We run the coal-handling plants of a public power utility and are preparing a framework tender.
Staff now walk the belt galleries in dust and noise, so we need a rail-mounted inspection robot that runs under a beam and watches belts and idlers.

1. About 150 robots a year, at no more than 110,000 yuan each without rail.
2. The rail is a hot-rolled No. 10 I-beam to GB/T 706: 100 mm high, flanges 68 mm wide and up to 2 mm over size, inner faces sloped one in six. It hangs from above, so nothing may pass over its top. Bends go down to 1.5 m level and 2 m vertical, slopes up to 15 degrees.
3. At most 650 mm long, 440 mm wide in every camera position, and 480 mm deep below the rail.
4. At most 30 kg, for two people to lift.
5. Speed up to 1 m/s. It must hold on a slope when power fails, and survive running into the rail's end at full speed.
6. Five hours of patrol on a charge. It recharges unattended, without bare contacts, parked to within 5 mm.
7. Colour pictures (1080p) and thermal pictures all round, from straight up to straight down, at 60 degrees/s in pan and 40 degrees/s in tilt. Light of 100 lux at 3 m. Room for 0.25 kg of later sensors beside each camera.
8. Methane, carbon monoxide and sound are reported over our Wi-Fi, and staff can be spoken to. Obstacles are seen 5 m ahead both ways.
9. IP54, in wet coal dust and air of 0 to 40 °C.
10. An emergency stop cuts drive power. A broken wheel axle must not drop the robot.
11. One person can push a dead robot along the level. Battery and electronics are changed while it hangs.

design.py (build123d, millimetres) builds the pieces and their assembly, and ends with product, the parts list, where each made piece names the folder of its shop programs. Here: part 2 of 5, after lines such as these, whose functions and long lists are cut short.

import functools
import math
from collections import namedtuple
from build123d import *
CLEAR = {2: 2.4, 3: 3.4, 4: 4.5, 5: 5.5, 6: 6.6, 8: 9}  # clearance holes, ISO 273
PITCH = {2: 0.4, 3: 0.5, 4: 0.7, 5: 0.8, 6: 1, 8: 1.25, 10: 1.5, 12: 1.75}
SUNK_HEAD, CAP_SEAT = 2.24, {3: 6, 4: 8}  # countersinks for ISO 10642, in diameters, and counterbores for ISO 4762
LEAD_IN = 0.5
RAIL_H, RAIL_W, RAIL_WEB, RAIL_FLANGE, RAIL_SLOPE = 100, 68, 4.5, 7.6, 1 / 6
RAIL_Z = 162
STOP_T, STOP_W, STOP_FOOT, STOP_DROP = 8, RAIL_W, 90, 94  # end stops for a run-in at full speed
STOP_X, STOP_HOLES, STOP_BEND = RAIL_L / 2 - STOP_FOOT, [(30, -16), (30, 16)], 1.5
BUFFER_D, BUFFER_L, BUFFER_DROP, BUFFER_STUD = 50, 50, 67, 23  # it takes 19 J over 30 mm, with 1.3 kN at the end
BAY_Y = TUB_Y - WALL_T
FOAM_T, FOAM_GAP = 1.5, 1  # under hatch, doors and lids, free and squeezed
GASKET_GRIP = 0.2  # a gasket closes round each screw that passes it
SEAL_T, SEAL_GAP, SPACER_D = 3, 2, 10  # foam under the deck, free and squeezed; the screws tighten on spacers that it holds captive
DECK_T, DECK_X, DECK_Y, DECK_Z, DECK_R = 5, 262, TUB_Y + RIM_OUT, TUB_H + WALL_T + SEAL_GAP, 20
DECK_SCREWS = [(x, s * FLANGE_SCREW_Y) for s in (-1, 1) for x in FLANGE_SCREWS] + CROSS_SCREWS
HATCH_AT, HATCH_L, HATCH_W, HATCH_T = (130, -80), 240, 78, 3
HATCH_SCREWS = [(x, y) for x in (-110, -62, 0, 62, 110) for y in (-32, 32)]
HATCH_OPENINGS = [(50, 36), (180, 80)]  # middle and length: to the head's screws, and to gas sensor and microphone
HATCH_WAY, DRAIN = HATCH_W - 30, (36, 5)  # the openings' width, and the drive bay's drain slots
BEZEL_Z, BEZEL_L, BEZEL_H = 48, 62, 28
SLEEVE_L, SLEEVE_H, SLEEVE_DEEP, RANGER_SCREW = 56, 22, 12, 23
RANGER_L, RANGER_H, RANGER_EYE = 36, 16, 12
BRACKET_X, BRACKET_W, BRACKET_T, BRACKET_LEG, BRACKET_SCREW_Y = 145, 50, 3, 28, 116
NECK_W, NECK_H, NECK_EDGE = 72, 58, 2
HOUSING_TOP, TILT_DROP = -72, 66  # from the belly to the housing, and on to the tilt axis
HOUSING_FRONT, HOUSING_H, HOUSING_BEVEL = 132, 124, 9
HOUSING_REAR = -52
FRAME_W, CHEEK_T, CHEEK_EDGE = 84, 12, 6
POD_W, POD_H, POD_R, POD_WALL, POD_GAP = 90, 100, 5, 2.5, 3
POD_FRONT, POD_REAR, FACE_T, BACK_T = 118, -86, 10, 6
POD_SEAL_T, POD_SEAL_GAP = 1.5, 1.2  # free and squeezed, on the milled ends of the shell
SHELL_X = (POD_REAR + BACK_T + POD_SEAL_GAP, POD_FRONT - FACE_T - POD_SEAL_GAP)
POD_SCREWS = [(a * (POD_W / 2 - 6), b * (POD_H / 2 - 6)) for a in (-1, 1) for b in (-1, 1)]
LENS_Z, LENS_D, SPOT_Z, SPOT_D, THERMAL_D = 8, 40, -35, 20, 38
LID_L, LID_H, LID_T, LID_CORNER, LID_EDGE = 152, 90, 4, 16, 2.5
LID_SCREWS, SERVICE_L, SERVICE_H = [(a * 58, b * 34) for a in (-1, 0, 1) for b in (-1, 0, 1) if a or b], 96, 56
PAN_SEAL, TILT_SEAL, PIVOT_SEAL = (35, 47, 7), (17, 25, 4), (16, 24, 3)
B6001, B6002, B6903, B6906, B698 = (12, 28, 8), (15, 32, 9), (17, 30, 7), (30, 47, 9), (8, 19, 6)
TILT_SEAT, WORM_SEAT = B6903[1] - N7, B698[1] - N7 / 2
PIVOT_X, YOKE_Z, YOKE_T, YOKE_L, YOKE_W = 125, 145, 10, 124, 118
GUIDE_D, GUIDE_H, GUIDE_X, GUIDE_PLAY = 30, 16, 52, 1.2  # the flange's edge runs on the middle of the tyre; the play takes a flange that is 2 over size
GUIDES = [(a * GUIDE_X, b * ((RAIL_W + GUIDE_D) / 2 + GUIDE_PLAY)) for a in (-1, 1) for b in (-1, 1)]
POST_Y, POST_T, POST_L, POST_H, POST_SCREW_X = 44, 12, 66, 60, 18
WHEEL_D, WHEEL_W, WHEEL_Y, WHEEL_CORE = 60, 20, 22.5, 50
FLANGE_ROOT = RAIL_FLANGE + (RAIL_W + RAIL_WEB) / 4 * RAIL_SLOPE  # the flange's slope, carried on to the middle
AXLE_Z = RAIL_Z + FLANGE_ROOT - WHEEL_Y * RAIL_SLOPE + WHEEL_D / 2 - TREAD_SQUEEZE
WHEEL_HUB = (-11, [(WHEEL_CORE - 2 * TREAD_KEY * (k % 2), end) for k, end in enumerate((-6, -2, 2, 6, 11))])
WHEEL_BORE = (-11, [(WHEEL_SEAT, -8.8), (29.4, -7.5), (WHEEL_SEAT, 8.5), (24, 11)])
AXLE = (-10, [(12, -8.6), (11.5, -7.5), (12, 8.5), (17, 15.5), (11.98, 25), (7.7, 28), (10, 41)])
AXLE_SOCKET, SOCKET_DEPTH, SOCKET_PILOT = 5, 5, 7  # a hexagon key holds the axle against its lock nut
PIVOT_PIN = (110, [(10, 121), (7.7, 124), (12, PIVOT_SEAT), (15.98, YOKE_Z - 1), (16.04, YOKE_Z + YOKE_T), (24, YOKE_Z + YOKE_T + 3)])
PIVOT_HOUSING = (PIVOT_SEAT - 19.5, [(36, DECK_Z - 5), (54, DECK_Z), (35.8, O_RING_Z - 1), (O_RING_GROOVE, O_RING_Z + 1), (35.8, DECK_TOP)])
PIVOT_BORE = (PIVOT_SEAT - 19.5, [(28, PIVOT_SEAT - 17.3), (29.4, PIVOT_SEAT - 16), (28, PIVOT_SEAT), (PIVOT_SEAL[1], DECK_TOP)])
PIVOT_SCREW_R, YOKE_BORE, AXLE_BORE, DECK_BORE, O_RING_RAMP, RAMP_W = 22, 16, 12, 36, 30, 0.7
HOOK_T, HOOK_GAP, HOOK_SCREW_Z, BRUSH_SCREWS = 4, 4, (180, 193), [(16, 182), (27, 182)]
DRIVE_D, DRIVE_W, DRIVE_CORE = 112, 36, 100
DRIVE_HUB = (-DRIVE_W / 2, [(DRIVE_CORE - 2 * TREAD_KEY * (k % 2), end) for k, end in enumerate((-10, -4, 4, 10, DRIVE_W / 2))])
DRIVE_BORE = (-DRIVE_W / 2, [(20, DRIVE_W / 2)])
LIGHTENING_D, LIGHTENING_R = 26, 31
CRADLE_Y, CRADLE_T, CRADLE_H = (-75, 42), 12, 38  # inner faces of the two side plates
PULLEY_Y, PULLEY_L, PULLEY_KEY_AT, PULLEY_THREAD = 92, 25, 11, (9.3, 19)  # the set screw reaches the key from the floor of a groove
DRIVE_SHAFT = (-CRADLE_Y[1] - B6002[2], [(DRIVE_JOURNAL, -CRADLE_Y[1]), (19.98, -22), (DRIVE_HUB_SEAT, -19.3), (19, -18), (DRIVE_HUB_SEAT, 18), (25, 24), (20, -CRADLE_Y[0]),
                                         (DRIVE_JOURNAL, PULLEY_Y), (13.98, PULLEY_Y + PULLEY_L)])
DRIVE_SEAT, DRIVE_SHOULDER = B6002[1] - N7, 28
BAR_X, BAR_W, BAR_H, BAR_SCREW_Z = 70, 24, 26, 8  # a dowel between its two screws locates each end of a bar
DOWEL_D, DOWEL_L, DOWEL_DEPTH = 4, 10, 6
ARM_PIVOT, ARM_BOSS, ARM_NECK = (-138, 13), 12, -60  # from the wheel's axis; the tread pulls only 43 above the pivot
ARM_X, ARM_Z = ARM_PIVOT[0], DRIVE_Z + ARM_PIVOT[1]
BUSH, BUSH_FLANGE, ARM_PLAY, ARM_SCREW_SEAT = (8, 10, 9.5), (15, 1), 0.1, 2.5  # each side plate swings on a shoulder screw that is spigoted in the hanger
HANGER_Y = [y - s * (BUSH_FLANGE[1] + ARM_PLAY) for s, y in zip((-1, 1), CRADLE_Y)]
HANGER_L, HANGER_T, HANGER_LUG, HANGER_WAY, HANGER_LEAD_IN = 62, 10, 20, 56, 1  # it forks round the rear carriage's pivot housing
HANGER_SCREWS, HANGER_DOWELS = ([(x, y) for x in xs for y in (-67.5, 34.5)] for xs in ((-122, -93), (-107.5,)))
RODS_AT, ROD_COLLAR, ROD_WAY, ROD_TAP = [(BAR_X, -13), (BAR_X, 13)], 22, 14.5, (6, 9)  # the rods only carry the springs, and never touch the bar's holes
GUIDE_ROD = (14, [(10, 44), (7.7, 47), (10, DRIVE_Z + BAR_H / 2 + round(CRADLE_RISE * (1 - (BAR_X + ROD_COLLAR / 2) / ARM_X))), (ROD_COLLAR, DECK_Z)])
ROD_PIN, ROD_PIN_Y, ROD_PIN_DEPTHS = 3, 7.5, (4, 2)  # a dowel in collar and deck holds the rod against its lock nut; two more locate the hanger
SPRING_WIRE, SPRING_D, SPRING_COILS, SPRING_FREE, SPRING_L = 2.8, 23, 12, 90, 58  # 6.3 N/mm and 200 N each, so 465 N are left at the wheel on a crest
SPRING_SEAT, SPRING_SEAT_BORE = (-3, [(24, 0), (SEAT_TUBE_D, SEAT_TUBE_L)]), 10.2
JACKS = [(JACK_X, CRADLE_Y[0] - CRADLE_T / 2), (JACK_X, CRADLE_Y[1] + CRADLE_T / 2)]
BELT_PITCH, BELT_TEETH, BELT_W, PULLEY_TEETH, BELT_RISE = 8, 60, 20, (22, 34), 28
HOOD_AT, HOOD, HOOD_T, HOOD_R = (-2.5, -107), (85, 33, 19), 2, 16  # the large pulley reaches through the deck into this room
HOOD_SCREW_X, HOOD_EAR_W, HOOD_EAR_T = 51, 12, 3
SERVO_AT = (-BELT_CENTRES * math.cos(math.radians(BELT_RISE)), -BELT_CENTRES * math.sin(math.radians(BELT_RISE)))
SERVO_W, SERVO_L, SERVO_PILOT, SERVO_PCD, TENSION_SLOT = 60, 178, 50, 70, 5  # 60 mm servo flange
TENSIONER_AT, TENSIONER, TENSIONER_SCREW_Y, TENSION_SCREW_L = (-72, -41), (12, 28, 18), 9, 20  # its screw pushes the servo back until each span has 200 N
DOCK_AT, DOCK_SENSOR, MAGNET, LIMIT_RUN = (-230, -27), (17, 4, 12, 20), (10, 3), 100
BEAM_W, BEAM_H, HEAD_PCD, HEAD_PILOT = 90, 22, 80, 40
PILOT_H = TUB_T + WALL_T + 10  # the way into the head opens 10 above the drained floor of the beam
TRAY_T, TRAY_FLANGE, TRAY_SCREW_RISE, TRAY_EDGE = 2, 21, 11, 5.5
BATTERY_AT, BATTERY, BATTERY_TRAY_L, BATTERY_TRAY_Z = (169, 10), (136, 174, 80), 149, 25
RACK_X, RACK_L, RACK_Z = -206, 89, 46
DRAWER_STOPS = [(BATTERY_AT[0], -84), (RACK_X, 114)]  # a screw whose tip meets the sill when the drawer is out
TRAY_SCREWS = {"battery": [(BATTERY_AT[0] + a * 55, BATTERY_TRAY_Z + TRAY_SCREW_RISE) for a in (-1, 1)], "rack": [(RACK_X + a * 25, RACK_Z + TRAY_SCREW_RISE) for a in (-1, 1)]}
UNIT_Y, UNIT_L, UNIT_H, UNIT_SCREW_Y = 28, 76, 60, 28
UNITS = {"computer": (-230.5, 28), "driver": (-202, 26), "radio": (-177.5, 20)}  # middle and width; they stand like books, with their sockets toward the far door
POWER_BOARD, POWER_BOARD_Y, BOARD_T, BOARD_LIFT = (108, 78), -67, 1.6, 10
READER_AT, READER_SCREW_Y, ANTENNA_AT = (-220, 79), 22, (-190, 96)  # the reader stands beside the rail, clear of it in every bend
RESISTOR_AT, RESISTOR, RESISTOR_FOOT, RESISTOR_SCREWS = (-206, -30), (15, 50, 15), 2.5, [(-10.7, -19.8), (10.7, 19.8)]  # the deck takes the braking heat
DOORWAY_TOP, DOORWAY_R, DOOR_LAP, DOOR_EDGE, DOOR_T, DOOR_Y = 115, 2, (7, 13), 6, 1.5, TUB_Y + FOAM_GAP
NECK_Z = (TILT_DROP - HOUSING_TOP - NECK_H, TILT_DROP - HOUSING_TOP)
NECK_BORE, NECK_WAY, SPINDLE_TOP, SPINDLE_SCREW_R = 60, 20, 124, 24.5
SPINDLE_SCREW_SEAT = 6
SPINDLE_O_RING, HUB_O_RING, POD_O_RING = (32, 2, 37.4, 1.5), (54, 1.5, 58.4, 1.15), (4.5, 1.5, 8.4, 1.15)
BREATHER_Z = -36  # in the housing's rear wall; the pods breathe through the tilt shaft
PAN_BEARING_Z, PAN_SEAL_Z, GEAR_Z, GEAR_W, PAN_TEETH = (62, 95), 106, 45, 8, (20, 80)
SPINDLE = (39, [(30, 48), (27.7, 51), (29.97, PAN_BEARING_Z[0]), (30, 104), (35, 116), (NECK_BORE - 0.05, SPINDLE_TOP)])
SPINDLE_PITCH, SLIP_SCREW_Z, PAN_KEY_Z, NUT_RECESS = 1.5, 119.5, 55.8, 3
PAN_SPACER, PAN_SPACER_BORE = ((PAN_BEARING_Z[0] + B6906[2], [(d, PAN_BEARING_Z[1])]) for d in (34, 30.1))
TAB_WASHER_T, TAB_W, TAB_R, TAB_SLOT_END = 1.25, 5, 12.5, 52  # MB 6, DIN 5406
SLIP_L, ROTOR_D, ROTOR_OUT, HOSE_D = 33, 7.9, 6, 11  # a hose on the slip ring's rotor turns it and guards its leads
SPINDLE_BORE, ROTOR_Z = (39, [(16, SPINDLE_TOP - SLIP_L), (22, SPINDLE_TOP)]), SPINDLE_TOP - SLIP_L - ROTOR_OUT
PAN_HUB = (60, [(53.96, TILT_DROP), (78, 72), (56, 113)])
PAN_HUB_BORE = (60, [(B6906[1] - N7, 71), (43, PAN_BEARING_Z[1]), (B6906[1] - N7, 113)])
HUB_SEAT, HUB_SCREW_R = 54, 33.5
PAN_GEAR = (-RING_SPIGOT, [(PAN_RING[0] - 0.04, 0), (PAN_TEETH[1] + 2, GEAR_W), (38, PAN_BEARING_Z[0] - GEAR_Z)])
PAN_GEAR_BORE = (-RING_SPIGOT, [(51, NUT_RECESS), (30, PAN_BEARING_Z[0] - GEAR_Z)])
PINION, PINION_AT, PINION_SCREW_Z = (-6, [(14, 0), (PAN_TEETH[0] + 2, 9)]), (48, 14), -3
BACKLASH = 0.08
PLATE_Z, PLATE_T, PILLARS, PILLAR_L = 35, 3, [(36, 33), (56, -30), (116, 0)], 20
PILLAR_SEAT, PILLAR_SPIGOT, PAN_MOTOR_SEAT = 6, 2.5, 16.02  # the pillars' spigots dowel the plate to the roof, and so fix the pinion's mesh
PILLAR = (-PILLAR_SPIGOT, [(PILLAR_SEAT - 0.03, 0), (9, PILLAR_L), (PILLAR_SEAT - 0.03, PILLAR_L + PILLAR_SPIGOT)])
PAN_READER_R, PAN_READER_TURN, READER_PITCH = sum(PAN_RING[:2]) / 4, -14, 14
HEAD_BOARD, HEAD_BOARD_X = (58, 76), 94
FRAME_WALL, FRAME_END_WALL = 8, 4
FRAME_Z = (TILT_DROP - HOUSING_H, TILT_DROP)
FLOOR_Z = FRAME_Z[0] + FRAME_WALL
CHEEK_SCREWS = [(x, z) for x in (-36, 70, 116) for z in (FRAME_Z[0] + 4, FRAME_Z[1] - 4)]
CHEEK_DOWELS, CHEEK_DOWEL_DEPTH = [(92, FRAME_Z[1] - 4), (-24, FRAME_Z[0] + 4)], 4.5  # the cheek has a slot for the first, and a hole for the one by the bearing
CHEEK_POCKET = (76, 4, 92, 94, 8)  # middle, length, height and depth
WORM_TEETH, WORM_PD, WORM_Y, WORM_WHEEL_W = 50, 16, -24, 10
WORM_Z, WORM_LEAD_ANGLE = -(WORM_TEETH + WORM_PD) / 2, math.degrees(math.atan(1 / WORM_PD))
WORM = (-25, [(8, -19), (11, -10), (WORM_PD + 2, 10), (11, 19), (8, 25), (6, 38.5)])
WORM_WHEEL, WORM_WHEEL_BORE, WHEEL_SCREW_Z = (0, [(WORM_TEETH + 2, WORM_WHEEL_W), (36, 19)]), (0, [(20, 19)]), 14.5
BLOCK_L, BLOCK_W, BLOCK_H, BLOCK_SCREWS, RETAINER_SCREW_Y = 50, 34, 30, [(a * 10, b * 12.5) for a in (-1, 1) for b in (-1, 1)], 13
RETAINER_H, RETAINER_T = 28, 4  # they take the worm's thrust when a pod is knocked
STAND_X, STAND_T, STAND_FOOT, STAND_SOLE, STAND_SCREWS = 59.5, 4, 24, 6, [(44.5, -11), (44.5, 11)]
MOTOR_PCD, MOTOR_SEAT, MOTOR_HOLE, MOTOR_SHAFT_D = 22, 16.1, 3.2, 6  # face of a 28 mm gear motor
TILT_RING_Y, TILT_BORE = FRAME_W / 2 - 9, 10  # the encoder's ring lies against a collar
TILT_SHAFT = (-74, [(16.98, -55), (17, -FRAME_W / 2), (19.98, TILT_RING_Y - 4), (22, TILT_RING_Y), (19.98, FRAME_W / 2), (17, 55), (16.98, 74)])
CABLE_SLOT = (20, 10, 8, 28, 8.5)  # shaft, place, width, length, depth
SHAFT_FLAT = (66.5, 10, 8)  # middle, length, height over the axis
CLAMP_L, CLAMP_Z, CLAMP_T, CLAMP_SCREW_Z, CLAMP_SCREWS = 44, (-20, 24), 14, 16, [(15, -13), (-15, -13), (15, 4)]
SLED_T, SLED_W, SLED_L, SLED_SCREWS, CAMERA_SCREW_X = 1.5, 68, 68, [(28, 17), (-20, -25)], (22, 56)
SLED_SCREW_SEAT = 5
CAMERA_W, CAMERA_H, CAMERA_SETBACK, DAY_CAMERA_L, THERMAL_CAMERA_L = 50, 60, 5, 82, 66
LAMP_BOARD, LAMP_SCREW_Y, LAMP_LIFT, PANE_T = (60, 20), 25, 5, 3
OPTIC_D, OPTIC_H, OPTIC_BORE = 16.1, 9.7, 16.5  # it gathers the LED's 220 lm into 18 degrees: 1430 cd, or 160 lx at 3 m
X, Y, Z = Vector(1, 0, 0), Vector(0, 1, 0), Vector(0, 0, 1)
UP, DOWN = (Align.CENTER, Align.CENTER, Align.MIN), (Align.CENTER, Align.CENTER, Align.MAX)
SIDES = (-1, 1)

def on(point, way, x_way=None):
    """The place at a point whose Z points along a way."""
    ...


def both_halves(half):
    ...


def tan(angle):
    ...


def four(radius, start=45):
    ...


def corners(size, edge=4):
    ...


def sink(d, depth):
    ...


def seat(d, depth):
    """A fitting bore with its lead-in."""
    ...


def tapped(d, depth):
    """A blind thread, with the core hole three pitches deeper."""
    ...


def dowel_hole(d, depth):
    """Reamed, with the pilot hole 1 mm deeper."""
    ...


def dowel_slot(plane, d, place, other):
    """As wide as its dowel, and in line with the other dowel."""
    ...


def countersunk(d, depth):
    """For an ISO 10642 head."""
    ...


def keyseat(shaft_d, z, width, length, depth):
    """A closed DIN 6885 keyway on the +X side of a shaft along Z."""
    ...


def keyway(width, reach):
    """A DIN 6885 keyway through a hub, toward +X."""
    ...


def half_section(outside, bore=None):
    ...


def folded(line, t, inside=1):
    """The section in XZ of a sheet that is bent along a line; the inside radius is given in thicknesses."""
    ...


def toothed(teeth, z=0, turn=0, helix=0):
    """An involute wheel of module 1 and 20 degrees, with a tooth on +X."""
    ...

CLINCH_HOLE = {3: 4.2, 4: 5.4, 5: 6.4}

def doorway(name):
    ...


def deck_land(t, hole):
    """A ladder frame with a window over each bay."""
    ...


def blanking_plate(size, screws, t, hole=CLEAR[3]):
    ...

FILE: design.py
def foam_frame(opening, size, screws):
    with BuildPart() as gasket:
        add(blanking_plate(size, screws, FOAM_T, 3 - GASKET_GRIP))
        with BuildSketch():
            RectangleRounded(*opening, DOORWAY_R)
        extrude(amount=FOAM_T, mode=Mode.SUBTRACT)
    return gasket.part


def door(name):
    """With holes for the screws of its drawer."""
    d = doorway(name)
    with BuildPart() as plate:
        add(blanking_plate(d.size, d.screws, DOOR_T))
        for x, z in TRAY_SCREWS.get(name, []):
            with Locations((x - d.x, z - d.z)):
                Hole(CLEAR[4] / 2)
    return plate.part


def make_hatch():
    with BuildPart() as hatch:
        add(blanking_plate((HATCH_L, HATCH_W), HATCH_SCREWS, HATCH_T))
        with BuildSketch():  # drains the drive bay's opening
            with Locations((HATCH_OPENINGS[0][0] - HATCH_AT[0], 0)):
                SlotOverall(*DRAIN, rotation=90)
        extrude(amount=HATCH_T, mode=Mode.SUBTRACT)
    return hatch.part


def make_hatch_gasket():
    """A window for each opening: the foam between them parts the wet drive bay from the battery bay."""
    with BuildPart() as gasket:
        add(blanking_plate((HATCH_L, HATCH_W), HATCH_SCREWS, FOAM_T, 3 - GASKET_GRIP))
        with BuildSketch():
            for x, length in HATCH_OPENINGS:
                with Locations((x - HATCH_AT[0], 0)):
                    RectangleRounded(length, HATCH_WAY, 6)
        extrude(amount=FOAM_T, mode=Mode.SUBTRACT)
    return gasket.part


def make_belt_door():
    return door("belt")


def make_servo_door():
    return door("servo")


def make_rack_door():
    return door("rack")


def make_battery_door():
    return door("battery")


def make_rack_gasket():
    return foam_frame(*doorway("rack")[2:])


def make_battery_gasket():
    return foam_frame(*doorway("battery")[2:])


DECK_M4 = [(s * PIVOT_X + x, y) for s in (1, -1) for x, y in four(PIVOT_SCREW_R)] + [(READER_AT[0], READER_AT[1] + s * READER_SCREW_Y) for s in SIDES]
DECK_M5 = [(a * BRACKET_X, b * BRACKET_SCREW_Y) for b in SIDES for a in SIDES]
DECK_M3 = [(RESISTOR_AT[0] + x, RESISTOR_AT[1] - y) for x, y in RESISTOR_SCREWS] + [(HOOD_AT[0] + s * HOOD_SCREW_X, HOOD_AT[1]) for s in SIDES]
DECK_DOWELS, DECK_DOWEL_DEPTH = [(x, y + ROD_PIN_Y) for x, y in RODS_AT] + HANGER_DOWELS[1:], ROD_PIN_DEPTHS[1] + 0.2


def deck_slot():
    return dowel_slot(Plane.XY, ROD_PIN, *HANGER_DOWELS)


def make_deck():
    """The base plate: it hangs on the carriages, carries the drive and closes the tub."""
    with BuildPart() as deck:
        with BuildSketch():
            RectangleRounded(2 * DECK_X, 2 * DECK_Y, DECK_R)
            RectangleRounded(DRIVE_D - 6, DRIVE_W + 8, 4, mode=Mode.SUBTRACT)
            with Locations(HOOD_AT):
                RectangleRounded(*HOOD[:2], 3, mode=Mode.SUBTRACT)
            antennas = [(ANTENNA_AT[0], s * ANTENNA_AT[1]) for s in SIDES]
            for points, d in ((DECK_SCREWS, CLEAR[5]), (DECK_M3, 3), (DECK_M4, 4), (DECK_M5, 5), (JACKS, 6), (antennas + [READER_AT, DOCK_AT], 12.3)):
                with Locations(*points):
                    Circle(d / 2, mode=Mode.SUBTRACT)
        extrude(amount=DECK_T)
        with Locations(*[on((s * PIVOT_X, 0, 0), -Z) for s in SIDES]):  # bored, with a ramp for the O-ring
            sink(DECK_BORE, DECK_T)
            Cone(DECK_BORE / 2, DECK_BORE / 2 + RAMP_W, RAMP_W / tan(O_RING_RAMP), align=DOWN, mode=Mode.SUBTRACT)
        for points, d in ((RODS_AT, 6), (HANGER_SCREWS, 5)):
            with Locations(*[(x, y, DECK_T) for x, y in points]):
                countersunk(d, DECK_T)
        with Locations(*[on((x, y, 0), -Z) for x, y in DECK_DOWELS]):
            dowel_hole(ROD_PIN, DECK_DOWEL_DEPTH)
        extrude(deck_slot(), DECK_DOWEL_DEPTH, dir=Z, mode=Mode.SUBTRACT)
    return deck.part


def hood_body(wall):
    length, width, height = HOOD
    with BuildPart() as body:
        Box(length + 2 * wall, width + 2 * wall, height + wall, align=UP)
        fillet(body.edges().filter_by(Axis.Y).group_by(Axis.Z)[-1], HOOD_R + wall)
    return body.part


def make_belt_hood():
    """Keeps grit and fingers off the belt where it passes the deck"""
    with BuildPart() as hood:
        with BuildSketch():
            SlotCenterToCenter(2 * HOOD_SCREW_X, HOOD_EAR_W)
            with GridLocations(2 * HOOD_SCREW_X, 0, 2, 1):
                Circle(CLEAR[3] / 2, mode=Mode.SUBTRACT)
        extrude(amount=HOOD_EAR_T)
        add(hood_body(HOOD_T))
        add(hood_body(0), mode=Mode.SUBTRACT)
    return hood.part


def make_deck_gasket():
    return deck_land(SEAL_T, SPACER_D - GASKET_GRIP)


TRAY_LINES = {name: [(near, TRAY_FLANGE), (near, 0), (DOOR_Y, 0), (DOOR_Y, TRAY_FLANGE)] for name, near in (("battery", -BAY_Y), ("rack", -DOOR_Y))}


def tray(name, length, holes):
    """A drawer that is screwed at both ends: X runs across the body and Y toward the rear. Its edges stand out past the flanges, with a lead-in for the runners."""
    middle, ends = doorway(name).x, (TRAY_LINES[name][0][0] + 2 * TRAY_T, DOOR_Y - 2 * TRAY_T)
    with BuildPart() as shelf:
        extrude(folded(TRAY_LINES[name], TRAY_T), length / 2 - TRAY_EDGE, both=True)
        with BuildSketch() as floor:
            with Locations((sum(ends) / 2, 0)):
                Rectangle(ends[1] - ends[0], length)
            chamfer(floor.vertices(), TRAY_EDGE)
        extrude(amount=TRAY_T)
        with Locations(*[on((DOOR_Y, middle - x, TRAY_T + TRAY_SCREW_RISE), X) for x, _ in TRAY_SCREWS[name]]):
            sink(CLINCH_HOLE[4], 2 * DOOR_Y)
        for points, d in holes:
            with Locations(*[(y, middle - x, TRAY_T) for x, y in points]):
                sink(d, TRAY_T)
    return shelf.part


BATTERY_THREADS = corners(BATTERY, 22)
BATTERY_SCREWS = [(BATTERY_AT[0] + x, BATTERY_AT[1] + y) for x, y in BATTERY_THREADS]
UNIT_SCREWS = [(x, UNIT_Y + s * UNIT_SCREW_Y) for x, _ in UNITS.values() for s in SIDES]
POWER_POSTS = [(RACK_X + x, POWER_BOARD_Y + y) for y, x in corners(POWER_BOARD)]


def make_battery_tray():
    return tray("battery", BATTERY_TRAY_L, [(BATTERY_SCREWS, CLEAR[4]), (DRAWER_STOPS[:1], CLINCH_HOLE[4])])


def make_electronics_tray():
    return tray("rack", RACK_L, [(UNIT_SCREWS, CLEAR[4]), (POWER_POSTS, CLINCH_HOLE[3]), (DRAWER_STOPS[1:], CLINCH_HOLE[4])])


def make_bezel():
    with BuildPart() as bezel:
        with BuildSketch():
            SlotOverall(BEZEL_L, BEZEL_H)
        extrude(amount=3)
        fillet(bezel.edges().group_by(Axis.Z)[-1], 1.2)
        with BuildSketch():
            SlotOverall(SLEEVE_L, SLEEVE_H)
        extrude(amount=-SLEEVE_DEEP)
        with BuildSketch(Plane.XY.offset(3)):
            SlotOverall(BEZEL_L - 7, BEZEL_H - 7)
        extrude(amount=-1.5, mode=Mode.SUBTRACT)
        with BuildSketch():
            SlotOverall(RANGER_L + 0.4, RANGER_H + 0.4)
        extrude(amount=SLEEVE_DEEP, both=True, mode=Mode.SUBTRACT)
        with Locations(*[on((s * RANGER_SCREW, 0, -SLEEVE_DEEP), -Z) for s in SIDES]):
            sink(2.2, 9)
    return bezel.part


# ---------------------------------------------------------------- carriages
def make_yoke():
    with BuildPart() as yoke:
        with BuildSketch() as outline:
            Rectangle(YOKE_L, YOKE_W)
            with GridLocations(YOKE_L, 0, 2, 1):
                Rectangle(76, 2 * POST_Y - POST_T - 8, mode=Mode.SUBTRACT)
            fillet(outline.vertices(), 9)
        extrude(amount=YOKE_T)
        with Locations((0, 0, YOKE_T)):
            seat(YOKE_BORE, YOKE_T)
        with Locations(*GUIDES):
            Hole(3)
        with Locations(*[on((a * POST_SCREW_X, b * POST_Y, 0), -Z) for a in SIDES for b in SIDES]):
            countersunk(6, YOKE_T)
    return yoke.part


def make_wheel_post():
    """Stands on the yoke beside the flange and carries one stub axle and its hook."""
    with BuildPart() as post:
        with BuildSketch(Plane.XZ):
            Polygon(*both_halves([(POST_L / 2, 0), (POST_L / 2, POST_H - 15), (POST_L / 2 - 15, POST_H)]), align=None)
        extrude(amount=POST_T / 2, both=True)
        with Locations(*[on((0, s * POST_T / 2, AXLE_Z - YOKE_Z - YOKE_T), Y * s) for s in SIDES]):
            seat(AXLE_BORE, POST_T)
        with Locations(*[on((s * POST_SCREW_X, 0, 0), -Z) for s in SIDES]):
            tapped(6, 13)
        with Locations(*[on((POST_L / 2, 0, z - YOKE_Z - YOKE_T), X) for z in HOOK_SCREW_Z]):
            tapped(4, 10)
    return post.part


def lathed(outside, bore=None):
    with BuildPart() as piece:
        revolve(half_section(outside, bore), Axis.Z)
    return piece.part


def make_stub_axle():
    end = AXLE[1][-1][1]
    with BuildPart() as axle:
        revolve(half_section(AXLE), Axis.Z)
        hex_socket(AXLE_SOCKET, end, SOCKET_DEPTH)
        with Locations((0, 0, end)):
            sink(AXLE_SOCKET + 0.1, SOCKET_PILOT)
    return axle.part


def make_wheel_hub():
    return lathed(WHEEL_HUB, WHEEL_BORE)


def make_wheel_tread():
    """Coned to the flange's slope."""
    rise = WHEEL_W / 2 * RAIL_SLOPE
    with BuildPart() as tread:
        Cone(WHEEL_D / 2 - rise, WHEEL_D / 2 + rise, WHEEL_W)
        revolve(half_section(WHEEL_HUB), Axis.Z, mode=Mode.SUBTRACT)
    return tread.part


def make_pivot_pin():
    return lathed(PIVOT_PIN)


def make_pivot_housing():
    with BuildPart() as housing:
        revolve(half_section(PIVOT_HOUSING, PIVOT_BORE), Axis.Z)
        with Locations(*[(x, y, DECK_Z) for x, y in four(PIVOT_SCREW_R)]):
            sink(CLEAR[4], 5)
    return housing.part


def flange_top(y):
    return RAIL_Z + FLANGE_ROOT - y * RAIL_SLOPE


def make_safety_hook():
    """Reaches over the flange, clear of it in vertical bends too, and catches the robot if an axle fails."""
    outer = POST_Y + 8
    with BuildPart() as hook:
        with BuildSketch() as outline:
            Polygon((10, flange_top(10) + HOOK_GAP), (outer, flange_top(10) + HOOK_GAP - 2), (outer, HOOK_SCREW_Z[1] + 7), (POST_Y - 8, HOOK_SCREW_Z[1] + 7), (10, HOOK_SCREW_Z[0] + 8), align=None)
            fillet(outline.vertices(), 2)
            with Locations(*[(POST_Y, z) for z in HOOK_SCREW_Z]):
                Circle(CLEAR[4] / 2, mode=Mode.SUBTRACT)
            with Locations(*BRUSH_SCREWS):
                Circle(1.5, mode=Mode.SUBTRACT)
        extrude(amount=HOOK_T / 2, both=True)
    return hook.part


# ---------------------------------------------------------------- travel drive
BAR_SCREWS = [(a * BAR_X, b * BAR_SCREW_Z) for a in SIDES for b in SIDES]
ARM_END = BAR_X + BAR_W / 2
ARM_BACK = [(ARM_END, -CRADLE_H / 2), (ARM_END, CRADLE_H / 2), (ARM_NECK, CRADLE_H / 2), (ARM_X - ARM_BOSS, ARM_PIVOT[1] + ARM_BOSS)]  # front and top of both side plates


def cradle_plate(belly, up=1):
    """A side plate of the cradle, with the drive shaft at the origin and its inner face on Z = 0."""
    with BuildPart() as plate:
        with BuildSketch() as face:
            Polygon(*[(x, up * y) for x, y in ARM_BACK + belly][::up], align=None)
            fillet(face.vertices(), 9)
        extrude(amount=CRADLE_T)
        Hole(DRIVE_SHOULDER / 2)
        with Locations(on((0, 0, 0), -Z)):
            seat(DRIVE_SEAT, B6002[2])
        with Locations(on((ARM_X, up * ARM_PIVOT[1], 0), -Z)):
            seat(BUSH[1], CRADLE_T)
        with Locations(*BAR_SCREWS):
            Hole(CLEAR[5] / 2)
        with GridLocations(2 * BAR_X, 0, 2, 1):
            Hole(DOWEL_D / 2)
    return plate.part


def make_bearing_plate():
    return cradle_plate([(ARM_X - ARM_BOSS, ARM_PIVOT[1] - ARM_BOSS), (-ARM_END, -CRADLE_H / 2)], up=-1)


def make_motor_plate():
    (x, z), pad = SERVO_AT, SERVO_W / 2 + 5
    with BuildPart() as plate:
        add(cradle_plate([(x - pad, z - pad), (x + pad, z - pad), (-40, -CRADLE_H / 2)]))
        with BuildSketch():  # the servo slides in slots to tension the belt
            with Locations(SERVO_AT):
                SlotCenterToCenter(TENSION_SLOT, SERVO_PILOT + 0.4, rotation=BELT_RISE)
                with Locations(*four(SERVO_PCD / 2)):
                    SlotCenterToCenter(TENSION_SLOT, CLEAR[5], rotation=BELT_RISE)
            with Locations(TENSIONER_AT):
                with GridLocations(0, 2 * TENSIONER_SCREW_Y, 1, 2):
                    Circle(CLEAR[4] / 2)
        extrude(amount=CRADLE_T, mode=Mode.SUBTRACT)
    return plate.part


def make_tension_block():
    """Lies under the motor plate's inner face, with the tension screw along X."""
    with BuildPart() as block:
        Box(*TENSIONER, align=DOWN)
        with GridLocations(0, 2 * TENSIONER_SCREW_Y, 1, 2):
            tapped(4, 10)
        with Locations(on((TENSIONER[0] / 2, 0, -TENSIONER[2] / 2), X)):
            sink(5, TENSIONER[0])
    return block.part


def make_cross_bar():
    """The spring rods pass the front one."""
    with BuildPart() as bar:
        with Locations((0, CRADLE_Y[0], 0)):
            Box(BAR_W, CRADLE_Y[1] - CRADLE_Y[0], BAR_H, align=(Align.CENTER, Align.MIN, Align.CENTER))
        with Locations(*[(0, y) for _, y in RODS_AT]):
            Hole(ROD_WAY / 2)
        with Locations(*[on((0, y, b * BAR_SCREW_Z), Y * s) for s, y in zip(SIDES, CRADLE_Y) for b in SIDES]):
            tapped(5, 14.5)
        with Locations(*[on((0, y, 0), Y * s) for s, y in zip(SIDES, CRADLE_Y)]):
            dowel_hole(DOWEL_D, DOWEL_DEPTH)
    return bar.part


def make_arm_hanger():
    """In the body's axes: a foot under the deck, and two lugs for the cradle's shoulder screws."""
    width, rear_top = HANGER_Y[1] - HANGER_Y[0], (Align.MIN, Align.MIN, Align.MAX)
    with BuildPart() as hanger:
        with Locations((ARM_X - HANGER_LUG / 2, HANGER_Y[0], DECK_Z)):
            Box(HANGER_L, width, HANGER_T, align=rear_top)
            Box(HANGER_LUG, width, DECK_Z - ARM_Z + HANGER_LUG / 2, align=rear_top)
        chamfer(hanger.edges().filter_by(Axis.X).group_by(Axis.Z)[0], HANGER_LEAD_IN)
        with BuildSketch():
            SlotCenterPoint((-PIVOT_X - HANGER_WAY, 0), (-PIVOT_X, 0), HANGER_WAY)
        extrude(amount=DECK_Z, mode=Mode.SUBTRACT)
        with Locations(*[on((ARM_X, y, ARM_Z), Y * s) for s, y in zip(SIDES, HANGER_Y)]):
            seat(BUSH[0], ARM_SCREW_SEAT)
            tapped(6, 15.5)
        with Locations(*[(x, y, DECK_Z) for x, y in HANGER_SCREWS]):
            sink(5, HANGER_T)
        with Locations(*[(x, y, DECK_Z) for x, y in HANGER_DOWELS]):
            dowel_hole(ROD_PIN, ROD_PIN_DEPTHS[0])
    return hanger.part


def make_guide_rod():
    with BuildPart() as rod:
        revolve(half_section(GUIDE_ROD), Axis.Z)
        with Locations((0, 0, DECK_Z)):
            tapped(*ROD_TAP)
        with Locations((0, ROD_PIN_Y, DECK_Z)):
            dowel_hole(ROD_PIN, ROD_PIN_DEPTHS[0])
    return rod.part


def make_spring_seat():
    """Its tube guides the spring and stops the cradle's way down."""
    with BuildPart() as seat:
        revolve(half_section(SPRING_SEAT), Axis.Z)
        Hole(SPRING_SEAT_BORE / 2)
    return seat.part


def make_preload_spring():
    return ring(SPRING_D - 2 * SPRING_WIRE, SPRING_D, SPRING_L)


DRIVE_KEYS = [(20, 0, 6, 28, 3.5), (14, PULLEY_Y + PULLEY_L / 2, 5, 20, 3)]  # shaft, place, width, length, depth


def make_drive_shaft():
    with BuildPart() as shaft:
        revolve(half_section(DRIVE_SHAFT), Axis.Z)
        for key in DRIVE_KEYS:
            keyseat(*key)
    return shaft.part


DRIVE_KEYWAY, PAN_KEYWAY, TILT_KEYWAY = (6, 12.8), (4, 16.8), (5, 12.3)


def make_drive_hub():
    with BuildPart() as hub:
        revolve(half_section(DRIVE_HUB, DRIVE_BORE), Axis.Z)
        keyway(*DRIVE_KEYWAY)
        with PolarLocations(LIGHTENING_R, 6, 30):
            Hole(LIGHTENING_D / 2)
    return hub.part


def make_drive_tread():
    with BuildPart() as tread:
        Cylinder(DRIVE_D / 2, DRIVE_W - 2)
        chamfer(tread.edges().filter_by(GeomType.CIRCLE), 1.5)
        revolve(half_section(DRIVE_HUB), Axis.Z, mode=Mode.SUBTRACT)
    return tread.part


STOP_LINE = [(0, STOP_DROP), (0, 0), (STOP_FOOT, 0)]


def make_rail_stop():
    with BuildPart() as stop:
        extrude(folded(STOP_LINE, STOP_T, STOP_BEND), STOP_W / 2, both=True)
        with Locations(*STOP_HOLES):
            Hole(CLEAR[6] / 2)
        with Locations(on((STOP_T, 0, BUFFER_DROP), X)):
            sink(CLEAR[8], STOP_T)
    return stop.part


# ---------------------------------------------------------------- pan
def make_neck():
    with BuildPart() as neck:
        with Locations((0, 0, NECK_Z[0])):
            Box(NECK_W, NECK_W, NECK_H, align=UP)
        chamfer(neck.edges().filter_by(Axis.Z), NECK_EDGE)
        with Locations((0, 0, NECK_Z[1])):
            Cylinder(HEAD_PILOT / 2, PILOT_H, align=UP)
        chamfer(neck.edges().group_by(Axis.Z)[-1], LEAD_IN)
        with Locations(on((0, 0, NECK_Z[0]), -Z)):
            seat(NECK_BORE, SPINDLE_TOP - NECK_Z[0])
            sink(NECK_WAY, 2 * NECK_H)
        with Locations(*[(x, y, NECK_Z[1]) for x, y in four(HEAD_PCD / 2)]):
            tapped(6, 13)
        with Locations(*[(x, y, NECK_Z[1]) for x, y in four(SPINDLE_SCREW_R, 0)]):
            sink(CLEAR[4], NECK_Z[1] - SPINDLE_TOP)
            sink(CAP_SEAT[4], SPINDLE_SCREW_SEAT)
    return neck.part


PAN_KEY = (30, PAN_KEY_Z, 4, 8, 2.5)


def tab_slot():
    """Through the thread, for the tab washer's tongue."""
    with BuildSketch(Plane((0.2 - TAB_R, 0, TAB_SLOT_END), x_dir=Z, z_dir=-X)) as slot:
        SlotOverall(18, TAB_W + 0.2, align=(Align.MAX, Align.CENTER))
    return slot.sketch


def make_spindle():
    with BuildPart() as spindle:
        revolve(half_section(SPINDLE, SPINDLE_BORE), Axis.Z)
        extrude(tab_slot(), 4, mode=Mode.SUBTRACT)
        keyseat(*PAN_KEY)
        with BuildSketch(Plane.XY.offset(SPINDLE_TOP)):
            Circle(SPINDLE_O_RING[2] / 2)
            Circle(SPINDLE_O_RING[0] / 2, mode=Mode.SUBTRACT)
        extrude(amount=-SPINDLE_O_RING[3], mode=Mode.SUBTRACT)
        with Locations(*[(x, y, SPINDLE_TOP) for x, y in four(SPINDLE_SCREW_R)]):
            sink(4, 8)
        with Locations(on((NECK_BORE / 2, 0, SLIP_SCREW_Z), X)):  # a set screw holds the slip ring
            sink(4, 20)
            sink(5, 10)
    return spindle.part


def make_pan_spacer():
    return lathed(PAN_SPACER, PAN_SPACER_BORE)


def make_pillar():
    with BuildPart() as pillar:
        revolve(half_section(PILLAR), Axis.Z)
        Hole(2)
    return pillar.part


def make_pan_hub():
    with BuildPart() as hub:
        revolve(half_section(PAN_HUB, PAN_HUB_BORE), Axis.Z)
        with Locations(*[(x, y, TILT_DROP + 6) for x, y in four(HUB_SCREW_R)]):
            sink(CLEAR[4], 6)
    return hub.part


def make_pan_gear():
    with BuildPart() as gear:
        revolve(half_section(PAN_GEAR, PAN_GEAR_BORE), Axis.Z)
        keyway(*PAN_KEYWAY)
        extrude(toothed(PAN_TEETH[1], -10), 40, mode=Mode.INTERSECT)
    return gear.part

def make_pan_pinion():
    with BuildPart() as pinion:
        revolve(half_section(PINION), Axis.Z)
        Hole(MOTOR_SHAFT_D / 2)
        with Locations(on((7, 0, PINION_SCREW_Z), X)):
            sink(3, 7)
        extrude(toothed(PAN_TEETH[0], -10), 40, mode=Mode.INTERSECT)
    return pinion.part


def housing_outline():
    with BuildSketch(Plane.XZ) as outline:
        with Locations((HOUSING_REAR, FRAME_Z[0])):
            Rectangle(HOUSING_FRONT - HOUSING_REAR, HOUSING_H, align=Align.MIN)
        chamfer(outline.vertices(), HOUSING_BEVEL)
    return outline.sketch


def housing_room():
    with BuildSketch(Plane.XZ) as room:
        with Locations((HOUSING_REAR + FRAME_END_WALL, FLOOR_Z)):
            RectangleRounded(HOUSING_FRONT - HOUSING_REAR - 2 * FRAME_END_WALL, HOUSING_H - 2 * FRAME_WALL, 9, align=Align.MIN)
    return room.sketch


FLOOR_SCREWS = [(x, WORM_Y + y) for x, y in BLOCK_SCREWS + STAND_SCREWS]


def make_housing():
    """The ring of the central housing; a cheek closes each side on liquid gasket."""
    with BuildPart() as housing:
        extrude(housing_outline(), FRAME_W / 2, both=True)
        extrude(housing_room(), FRAME_W, both=True, mode=Mode.SUBTRACT)
        with Locations((0, 0, FRAME_Z[1])):
            sink(HUB_SEAT, FRAME_WALL)
            sink(*HUB_O_RING[2:])
            with Locations(*four(HUB_SCREW_R)):
                sink(4, FRAME_WALL)
            with Locations(*PILLARS):
                countersunk(4, FRAME_WALL)
                sink(PILLAR_SEAT, FRAME_WALL)
        with Locations(*[on((x, y, FRAME_Z[0]), -Z) for x, y in FLOOR_SCREWS]):
            countersunk(4, FRAME_WALL)
        with Locations(*[on((x, s * FRAME_W / 2, z), Y * s) for s in SIDES for x, z in CHEEK_SCREWS]):
            tapped(3, 8)
        with Locations(*[on((x, s * FRAME_W / 2, z), Y * s) for s in SIDES for x, z in CHEEK_DOWELS]):
            dowel_hole(DOWEL_D, DOWEL_DEPTH)
        with Locations(on((HOUSING_REAR, 0, BREATHER_Z), -X)):
            sink(8, FRAME_END_WALL)
    return housing.part


TILT_READER_X = -22


def cheek_slot():
    return dowel_slot(Plane.XZ, DOWEL_D, *CHEEK_DOWELS)


def cheek(side):
    """The inner face lies on Y = 0; the bearing goes in from there, and the lip seal from outside."""
    x, z, length, height, depth = CHEEK_POCKET
    with BuildPart() as plate:
        extrude(housing_outline(), CHEEK_T, dir=Y * side)
        chamfer(plate.faces().sort_by(Axis((0, 0, 0), Y * side))[-1].edges(), CHEEK_EDGE)
        with BuildSketch(Plane.XZ):
            with Locations((x, z)):
                RectangleRounded(length, height, 9)
        extrude(amount=depth, both=True, mode=Mode.SUBTRACT)
        with Locations(on((0, 0, 0), -Y * side)):
            seat(TILT_SEAT, B6903[2])
        with Locations(on((0, side * CHEEK_T, 0), Y * side)):
            seat(TILT_SEAL[1], CHEEK_T)
        with Locations(*[on((x, side * CHEEK_T, z), Y * side) for x, z in CHEEK_SCREWS]):
            sink(CLEAR[3], CHEEK_T)
            sink(CAP_SEAT[3], 6)
        with Locations(*[on((x, 0, z), -Y * side) for x, z in CHEEK_DOWELS[1:]]):
            dowel_hole(DOWEL_D, CHEEK_DOWEL_DEPTH)
        extrude(cheek_slot(), CHEEK_DOWEL_DEPTH, dir=Y * side, mode=Mode.SUBTRACT)
        if side > 0:
            with Locations(*[on((TILT_READER_X, 0, s * READER_PITCH / 2), -Y) for s in SIDES]):
                tapped(3, 7)
    return plate.part


def make_near_cheek():
    return cheek(-1)


def make_far_cheek():
    return cheek(1)


HEAD_POSTS = [(HEAD_BOARD_X + x, y) for x, y in corners(HEAD_BOARD)]
PAN_READER = Rot(0, 0, PAN_READER_TURN) * Pos(PAN_READER_R, 0, 0)  # tangent to the ring
PAN_READER_SCREWS = [PAN_READER * Pos(0, s * READER_PITCH / 2) for s in SIDES]


def make_pan_plate():
    """Hangs under the housing's roof with the pan motor, its encoder and the head board."""
    with BuildPart() as plate:
        with BuildSketch():
            with Locations((26, 0)):
                RectangleRounded(99, FRAME_W - 3, 4, align=(Align.MIN, Align.CENTER))
            SlotCenterPoint((15, 0), (0, 0), HOSE_D + 6)
            motor_screws = [(PINION_AT[0] + x, PINION_AT[1] + y) for x, y in four(MOTOR_PCD / 2)]
            for points, d in (([(0, 0)], HOSE_D), ([PINION_AT], PAN_MOTOR_SEAT), (motor_screws, MOTOR_HOLE), (PILLARS, PILLAR_SEAT), (HEAD_POSTS, CLINCH_HOLE[3]), (PAN_READER_SCREWS, 3)):
                with Locations(*points):
                    Circle(d / 2, mode=Mode.SUBTRACT)
        extrude(amount=PLATE_T)
    return plate.part


# ---------------------------------------------------------------- tilt
WORM_ROOT_D, WORM_ROOT_W = WORM_PD - 2.5, math.pi / 2 + BACKLASH - 2.5 * tan(20)  # of the groove
WORM_FLAT = (35, 8, 2.5)  # middle, length, height over the axis


def make_worm():
    """Module 1, one start, right-handed."""
    root, start = WORM_ROOT_D / 2, -4.5 * math.pi
    flare = 2.5 * tan(20)
    with BuildPart() as groove:
        with BuildLine() as turn:
            Helix(math.pi, math.pi, root, center=(0, 0, start))
        with BuildSketch(Plane.XZ):
            Polygon(*[(r, start + s * w) for s in SIDES for r, w in [(root, WORM_ROOT_W / 2), (root + 2.5, WORM_ROOT_W / 2 + flare)][::-s]], align=None)
        sweep(path=turn.line, is_frenet=True)
    with BuildPart() as worm:
        revolve(half_section(WORM), Axis.Z)
        for k in range(9):
            add(Pos(0, 0, k * math.pi) * groove.part, mode=Mode.SUBTRACT)
        with Locations((WORM_FLAT[2] + 2, 0, WORM_FLAT[0])):
            Box(4, 8, WORM_FLAT[1], mode=Mode.SUBTRACT)
    return worm.part


WORM_TWIST = math.degrees(2 / WORM_PD / WORM_TEETH)  # of the wheel's teeth, in degrees a millimetre


def make_worm_wheel():
    with BuildPart() as wheel:
        loft([toothed(WORM_TEETH, z, WORM_TWIST * z, WORM_LEAD_ANGLE) for z in (-1, 20)], ruled=True)
        revolve(half_section(WORM_WHEEL, WORM_WHEEL_BORE), Axis.Z, mode=Mode.INTERSECT)
        keyway(*TILT_KEYWAY)
        with Locations(on((18, 0, WHEEL_SCREW_Z), X)):
            sink(4, 8)
    return wheel.part


def make_worm_block():
    """The worm's axis is X."""
    foot = FLOOR_Z - WORM_Z
    with BuildPart() as block:
        with Locations((0, 0, foot)):
            Box(BLOCK_L, BLOCK_W, BLOCK_H, align=UP)
        with Locations(*[on((s * BLOCK_L / 2, 0, 0), X * s) for s in SIDES]):
            seat(WORM_SEAT, BLOCK_L)
        with BuildSketch():
            RectangleRounded(37, WORM_WHEEL_W + 3, 3.5)
        extrude(amount=BLOCK_H, mode=Mode.SUBTRACT)
        with Locations(*[on((a * BLOCK_L / 2, b * RETAINER_SCREW_Y, 0), X * a) for a in SIDES for b in SIDES]):
            tapped(3, 7)
        with Locations(*[on((x, y, foot), -Z) for x, y in BLOCK_SCREWS]):
            tapped(4, 8)
    return block.part


def make_retainer():
    with BuildPart() as retainer:
        with BuildSketch():
            RectangleRounded(BLOCK_W, RETAINER_H, 4)
            Circle(8, mode=Mode.SUBTRACT)
            with GridLocations(2 * RETAINER_SCREW_Y, 0, 2, 1):
                Circle(CLEAR[3] / 2, mode=Mode.SUBTRACT)
        extrude(amount=RETAINER_T)
    return retainer.part


def make_motor_stand():
    """The tilt motor's axis is X."""
    foot = FLOOR_Z - WORM_Z
    with BuildPart() as stand:
        with BuildSketch(Plane.XZ):
            with Locations((STAND_X, foot)):
                Rectangle(STAND_T, -2 * foot, align=(Align.MAX, Align.MIN))
                Rectangle(STAND_FOOT, STAND_SOLE, align=(Align.MAX, Align.MIN))
        extrude(amount=BLOCK_W / 2, both=True)
        with Locations(on((STAND_X, 0, 0), X)):
            sink(MOTOR_SEAT, STAND_T)
            with Locations(*four(MOTOR_PCD / 2)):
                sink(MOTOR_HOLE, STAND_T)
        with Locations(*STAND_SCREWS):
            Hole(2)
    return stand.part


TILT_KEY = (20, WORM_Y + 5, 5, 16, 3)


def make_tilt_shaft():
    """Hollow: the pods' cables enter by the slot and leave at the ends."""
    with BuildPart() as shaft:
        revolve(half_section(TILT_SHAFT), Axis.Z)
        Hole(TILT_BORE / 2)
        keyseat(*TILT_KEY)
        keyseat(*CABLE_SLOT)
        with Locations(*[(0, -SHAFT_FLAT[2] - 2, s * SHAFT_FLAT[0]) for s in SIDES]):
            Box(12, 4, SHAFT_FLAT[1], mode=Mode.SUBTRACT)
    return shaft.part


CLAMP_SLIT, SHAFT_WAY = 3, 17.2


def clamp_outline():
    with BuildSketch(Plane.XZ) as outline:
        with Locations((0, CLAMP_Z[0])):
            RectangleRounded(CLAMP_L, CLAMP_Z[1] - CLAMP_Z[0], 3, align=(Align.CENTER, Align.MIN))
    return outline.sketch


def make_pod_clamp():
    """A slit collar, screwed inside the pod's wall; a set screw on the shaft's flat clocks it. An O-ring round each blind thread seals the wall's hole."""
    with BuildPart() as clamp:
        extrude(clamp_outline(), CLAMP_T)
        with BuildSketch(Plane.XZ):
            Circle(B6903[0] / 2)
            Rectangle(CLAMP_SLIT, CLAMP_Z[1], align=(Align.CENTER, Align.MIN))
        extrude(amount=CLAMP_T, mode=Mode.SUBTRACT)
        with Locations(*[on((x, 0, z), Y) for x, z in CLAMP_SCREWS]):
            tapped(4, 9)
            sink(*POD_O_RING[2:])
        with Locations(on((-CLAMP_L / 2, -CLAMP_T / 2, CLAMP_SCREW_Z), -X)):
            sink(CLEAR[5], CLAMP_L / 2)
            tapped(5, 37)
        with Locations(on((-CLAMP_L / 2, -CLAMP_T / 2, 0), -X)):
            sink(5, CLAMP_L / 2)
    return clamp.part


def pod_section(port):
    """The pods' profile in YZ, with a screw port in each corner."""
    with BuildSketch() as room:
        Rectangle(POD_W - 2 * POD_WALL, POD_H - 2 * POD_WALL)
        with GridLocations(POD_W, POD_H, 2, 2):
            RectangleRounded(21, 21, 4.5, mode=Mode.SUBTRACT)
        fillet([v for v in room.vertices() if max(abs(v.X) - POD_W / 2, abs(v.Y) - POD_H / 2) > -POD_WALL - 0.1], 2)
    with BuildSketch(Plane.YZ) as section:
        RectangleRounded(POD_W, POD_H, POD_R)
        add(room.sketch, mode=Mode.SUBTRACT)
        with Locations(*POD_SCREWS):
            Circle(port / 2, mode=Mode.SUBTRACT)
    return section.sketch


def make_pod_shell():
    """The shaft comes in through the +Y wall; the other has a service opening."""
    with BuildPart() as shell:
        extrude(Pos(SHELL_X[0], 0, 0) * pod_section(4 - PITCH[4]), SHELL_X[1] - SHELL_X[0])
        with Locations(*[on((x, y, z), X * s) for s, x in zip(SIDES, SHELL_X) for y, z in POD_SCREWS]):
            sink(4, 11)
        with BuildSketch(Plane.XZ.offset(-POD_W / 2)):
            Circle(SHAFT_WAY / 2)
            with Locations(*CLAMP_SCREWS):
                Circle(CLEAR[4] / 2)
        extrude(amount=POD_WALL, mode=Mode.SUBTRACT)
        with BuildSketch(Plane.XZ.offset(POD_W / 2)):
            RectangleRounded(SERVICE_L, SERVICE_H, 8)
            with Locations(*LID_SCREWS):
                Circle(CLINCH_HOLE[3] / 2)
        extrude(amount=-POD_WALL, mode=Mode.SUBTRACT)
    return shell.part


def make_pod_lid():
    with BuildPart() as lid:
        with BuildSketch() as outline:
            Rectangle(LID_L, LID_H)
            chamfer(outline.vertices(), LID_CORNER)
        extrude(amount=LID_T)
        chamfer(lid.edges().group_by(Axis.Z)[-1], LID_EDGE)
        with Locations(*[(x, z, LID_T) for x, z in LID_SCREWS]):
            countersunk(3, LID_T)
    return lid.part


def make_lid_gasket():
    return foam_frame((SERVICE_L, SERVICE_H), (SERVICE_L + 32, SERVICE_H + 24), LID_SCREWS)


def make_shaft_washer():  # stretched over the tilt shaft, it seals the pod's wall
    return ring(16.5, 23, 2)


def make_pod_gasket():
    with BuildPart() as gasket:
        extrude(Plane.YZ.to_local_coords(pod_section(CLEAR[4])), POD_SEAL_T)
    return gasket.part


def pod_plate(t):
    with BuildPart() as plate:
        with BuildSketch():
            RectangleRounded(POD_W, POD_H, POD_R)
            with Locations(*POD_SCREWS):
                Circle(CLEAR[4] / 2, mode=Mode.SUBTRACT)
        extrude(amount=t)
    return plate.part


def make_pod_back():
    return pod_plate(BACK_T)


FACE_EDGE, PANE_SEAT, PANE_PLAY, PANE_LEDGE, PANE_BEVEL = 1.5, 4.5, 0.4, 2.5, 1
DAY_WINDOWS = [(LENS_Z, LENS_D, LENS_D - 2 * PANE_LEDGE), (SPOT_Z, SPOT_D, OPTIC_BORE)]  # height, pane, and the bore behind it
THERMAL_WINDOWS = [(0, THERMAL_D, THERMAL_D - 2 * PANE_LEDGE)]
SENSOR_MOUNTS = (-20, 20)  # heights of the M4 threads for later sensors, in each faceplate's outer side


def faceplate(windows, side):
    """X runs across the pod, Y up and Z ahead. Each pane is bonded in a seat behind a bright chamfer."""
    with BuildPart() as plate:
        add(pod_plate(FACE_T))
        chamfer(plate.faces().sort_by(Axis.Z)[-1].outer_wire().edges(), FACE_EDGE)
        with Locations(*[(x, y, FACE_T) for x, y in POD_SCREWS]):
            sink(CAP_SEAT[4], 4.5)
        with Locations(*[on((side * POD_W / 2, y, FACE_T / 2), X * side) for y in SENSOR_MOUNTS]):
            tapped(4, 8)
        for y, d, bore in windows:
            with Locations((0, y, FACE_T)):
                sink(d + PANE_PLAY, PANE_SEAT)
                sink(bore, FACE_T)
                Cone((d + PANE_PLAY) / 2, (d + PANE_PLAY) / 2 + PANE_BEVEL, PANE_BEVEL, align=DOWN, mode=Mode.SUBTRACT)
    return plate.part


def make_day_faceplate():
    with BuildPart() as plate:
        add(faceplate(DAY_WINDOWS, -1))
        with Locations(*[on((x, LENS_Z + y, 0), -Z) for x, y in SLED_SCREWS], *[on((s * LAMP_SCREW_Y, SPOT_Z, 0), -Z) for s in SIDES]):
            tapped(3, 6.2)
    return plate.part


def make_thermal_faceplate():
    with BuildPart() as plate:
        add(faceplate(THERMAL_WINDOWS, 1))
        with Locations(*[(x, y, FACE_T) for x, y in SLED_SCREWS]):
            sink(CAP_SEAT[4], SLED_SCREW_SEAT)  # wide enough for the bonded seal
            sink(CLEAR[3], FACE_T)
    return plate.part


SLED_LINE = [(-CAMERA_H / 2 - 1, 0), (CAMERA_H / 2 + SLED_T, 0), (CAMERA_H / 2 + SLED_T, SLED_L)]


def make_camera_sled():
    """Lies against the faceplate's back: X is up and Z runs back over the camera."""
    with BuildPart() as sled:
        extrude(folded(SLED_LINE, SLED_T), SLED_W / 2, both=True)
        Hole(18)
        with Locations(*[p[::-1] for p in SLED_SCREWS]):
            Hole(CLEAR[3] / 2)
        with Locations(*[on((CAMERA_H / 2 + SLED_T, 0, z), X) for z in CAMERA_SCREW_X]):
            sink(CLEAR[3], SLED_T)
    return sled.part


# ---------------------------------------------------------------- circuit boards
def bare_board(size, holes):
    with BuildPart() as board:
        with BuildSketch():
            Rectangle(*size)
            with Locations(*holes):
                Circle(1.6, mode=Mode.SUBTRACT)
        extrude(amount=BOARD_T)
    return board.part


LAMP_HOLES = [(s * LAMP_SCREW_Y, 0) for s in SIDES]


def make_power_board():
    return bare_board(POWER_BOARD, corners(POWER_BOARD))


def make_head_board():
    return bare_board(HEAD_BOARD, corners(HEAD_BOARD))


def make_lamp_board():
    return bare_board(LAMP_BOARD, LAMP_HOLES)


# ---------------------------------------------------------------- standard parts
HEX_KEY = {3: 2.5, 4: 3, 5: 4, 6: 5}


def hex_socket(across, z, depth):
    with BuildSketch(Plane.XY.offset(z)) as socket:
        RegularPolygon(across / 2, 6, major_radius=False)
    extrude(socket.sketch, -depth, mode=Mode.SUBTRACT)


def screw(d, length, head, key):
    """head: the (radius, z) corners from the shank to the top."""
    with BuildPart() as part:
        with BuildSketch(Plane.XZ):
            Polygon((0, -length), (0.39 * d, -length), (d / 2, 0.12 * d - length), *head, (0, head[-1][1]), align=None)
        revolve(axis=Axis.Z)
        hex_socket(key, head[-1][1], 0.4 * d)
    return part.part


@functools.cache
def cap(d, length):  # ISO 4762
    r = {3: 5.5, 4: 7, 5: 8.5, 6: 10}[d] / 2
    return screw(d, length, [(d / 2, 0), (r, 0), (r, 0.9 * d), (0.9 * r, d)], HEX_KEY[d])


@functools.cache
def button(d, length):  # ISO 7380
    return screw(d, length, [(d / 2, 0), (0.95 * d, 0), (0.95 * d, 0.08 * d), (0.86 * d, 0.22 * d), (0.66 * d, 0.41 * d), (0.42 * d, 0.55 * d)], 0.62 * d)


@functools.cache
def sunk(d, length):  # ISO 10642
    return screw(d, length, [(d / 2, -0.62 * d), (1.12 * d, 0)], 0.62 * d)


@functools.cache
def grub(d, length):  # ISO 4026
    return screw(d, length, [(d / 2, 0)], d / 2)


def make_shoulder_screw():  # ISO 7379
    return screw(6, 11, [(3, 0), (3.99, 0), (3.99, GUIDE_H), (6.5, GUIDE_H), (6.5, GUIDE_H + 5.5)], 4)


def make_tapping_screw():
    with BuildPart() as part:
        with BuildSketch(Plane.XZ):
            Polygon((0, -9.5), (0.3, -9.5), (1.45, -7.2), (1.45, 0), (2.75, 0), (2.75, 1.4), (1.8, 2.4), (0, 2.4), align=None)
        revolve(axis=Axis.Z)
    return part.part


@functools.cache
def nut(d, across, height, collar=0):
    with BuildPart() as part:
        with BuildSketch():
            RegularPolygon(across / 2, 6, major_radius=False)
        extrude(amount=height)
        if collar:
            with Locations((0, 0, height)):
                Cone(0.47 * across, 0.4 * across, collar, align=UP)
        Hole(d / 2)
    return part.part


@functools.cache
def ring(bore, outside, width):
    with BuildPart() as part:
        Cylinder(outside / 2, width, align=UP)
        if bore:
            Hole(bore / 2)
    return part.part


def make_spindle_nut():  # KM 6, DIN 981
    with BuildPart() as part:
        add(ring(30, 45, 7))
        with PolarLocations(22.5, 4):
            Box(4, 5, 14, mode=Mode.SUBTRACT)
    return part.part
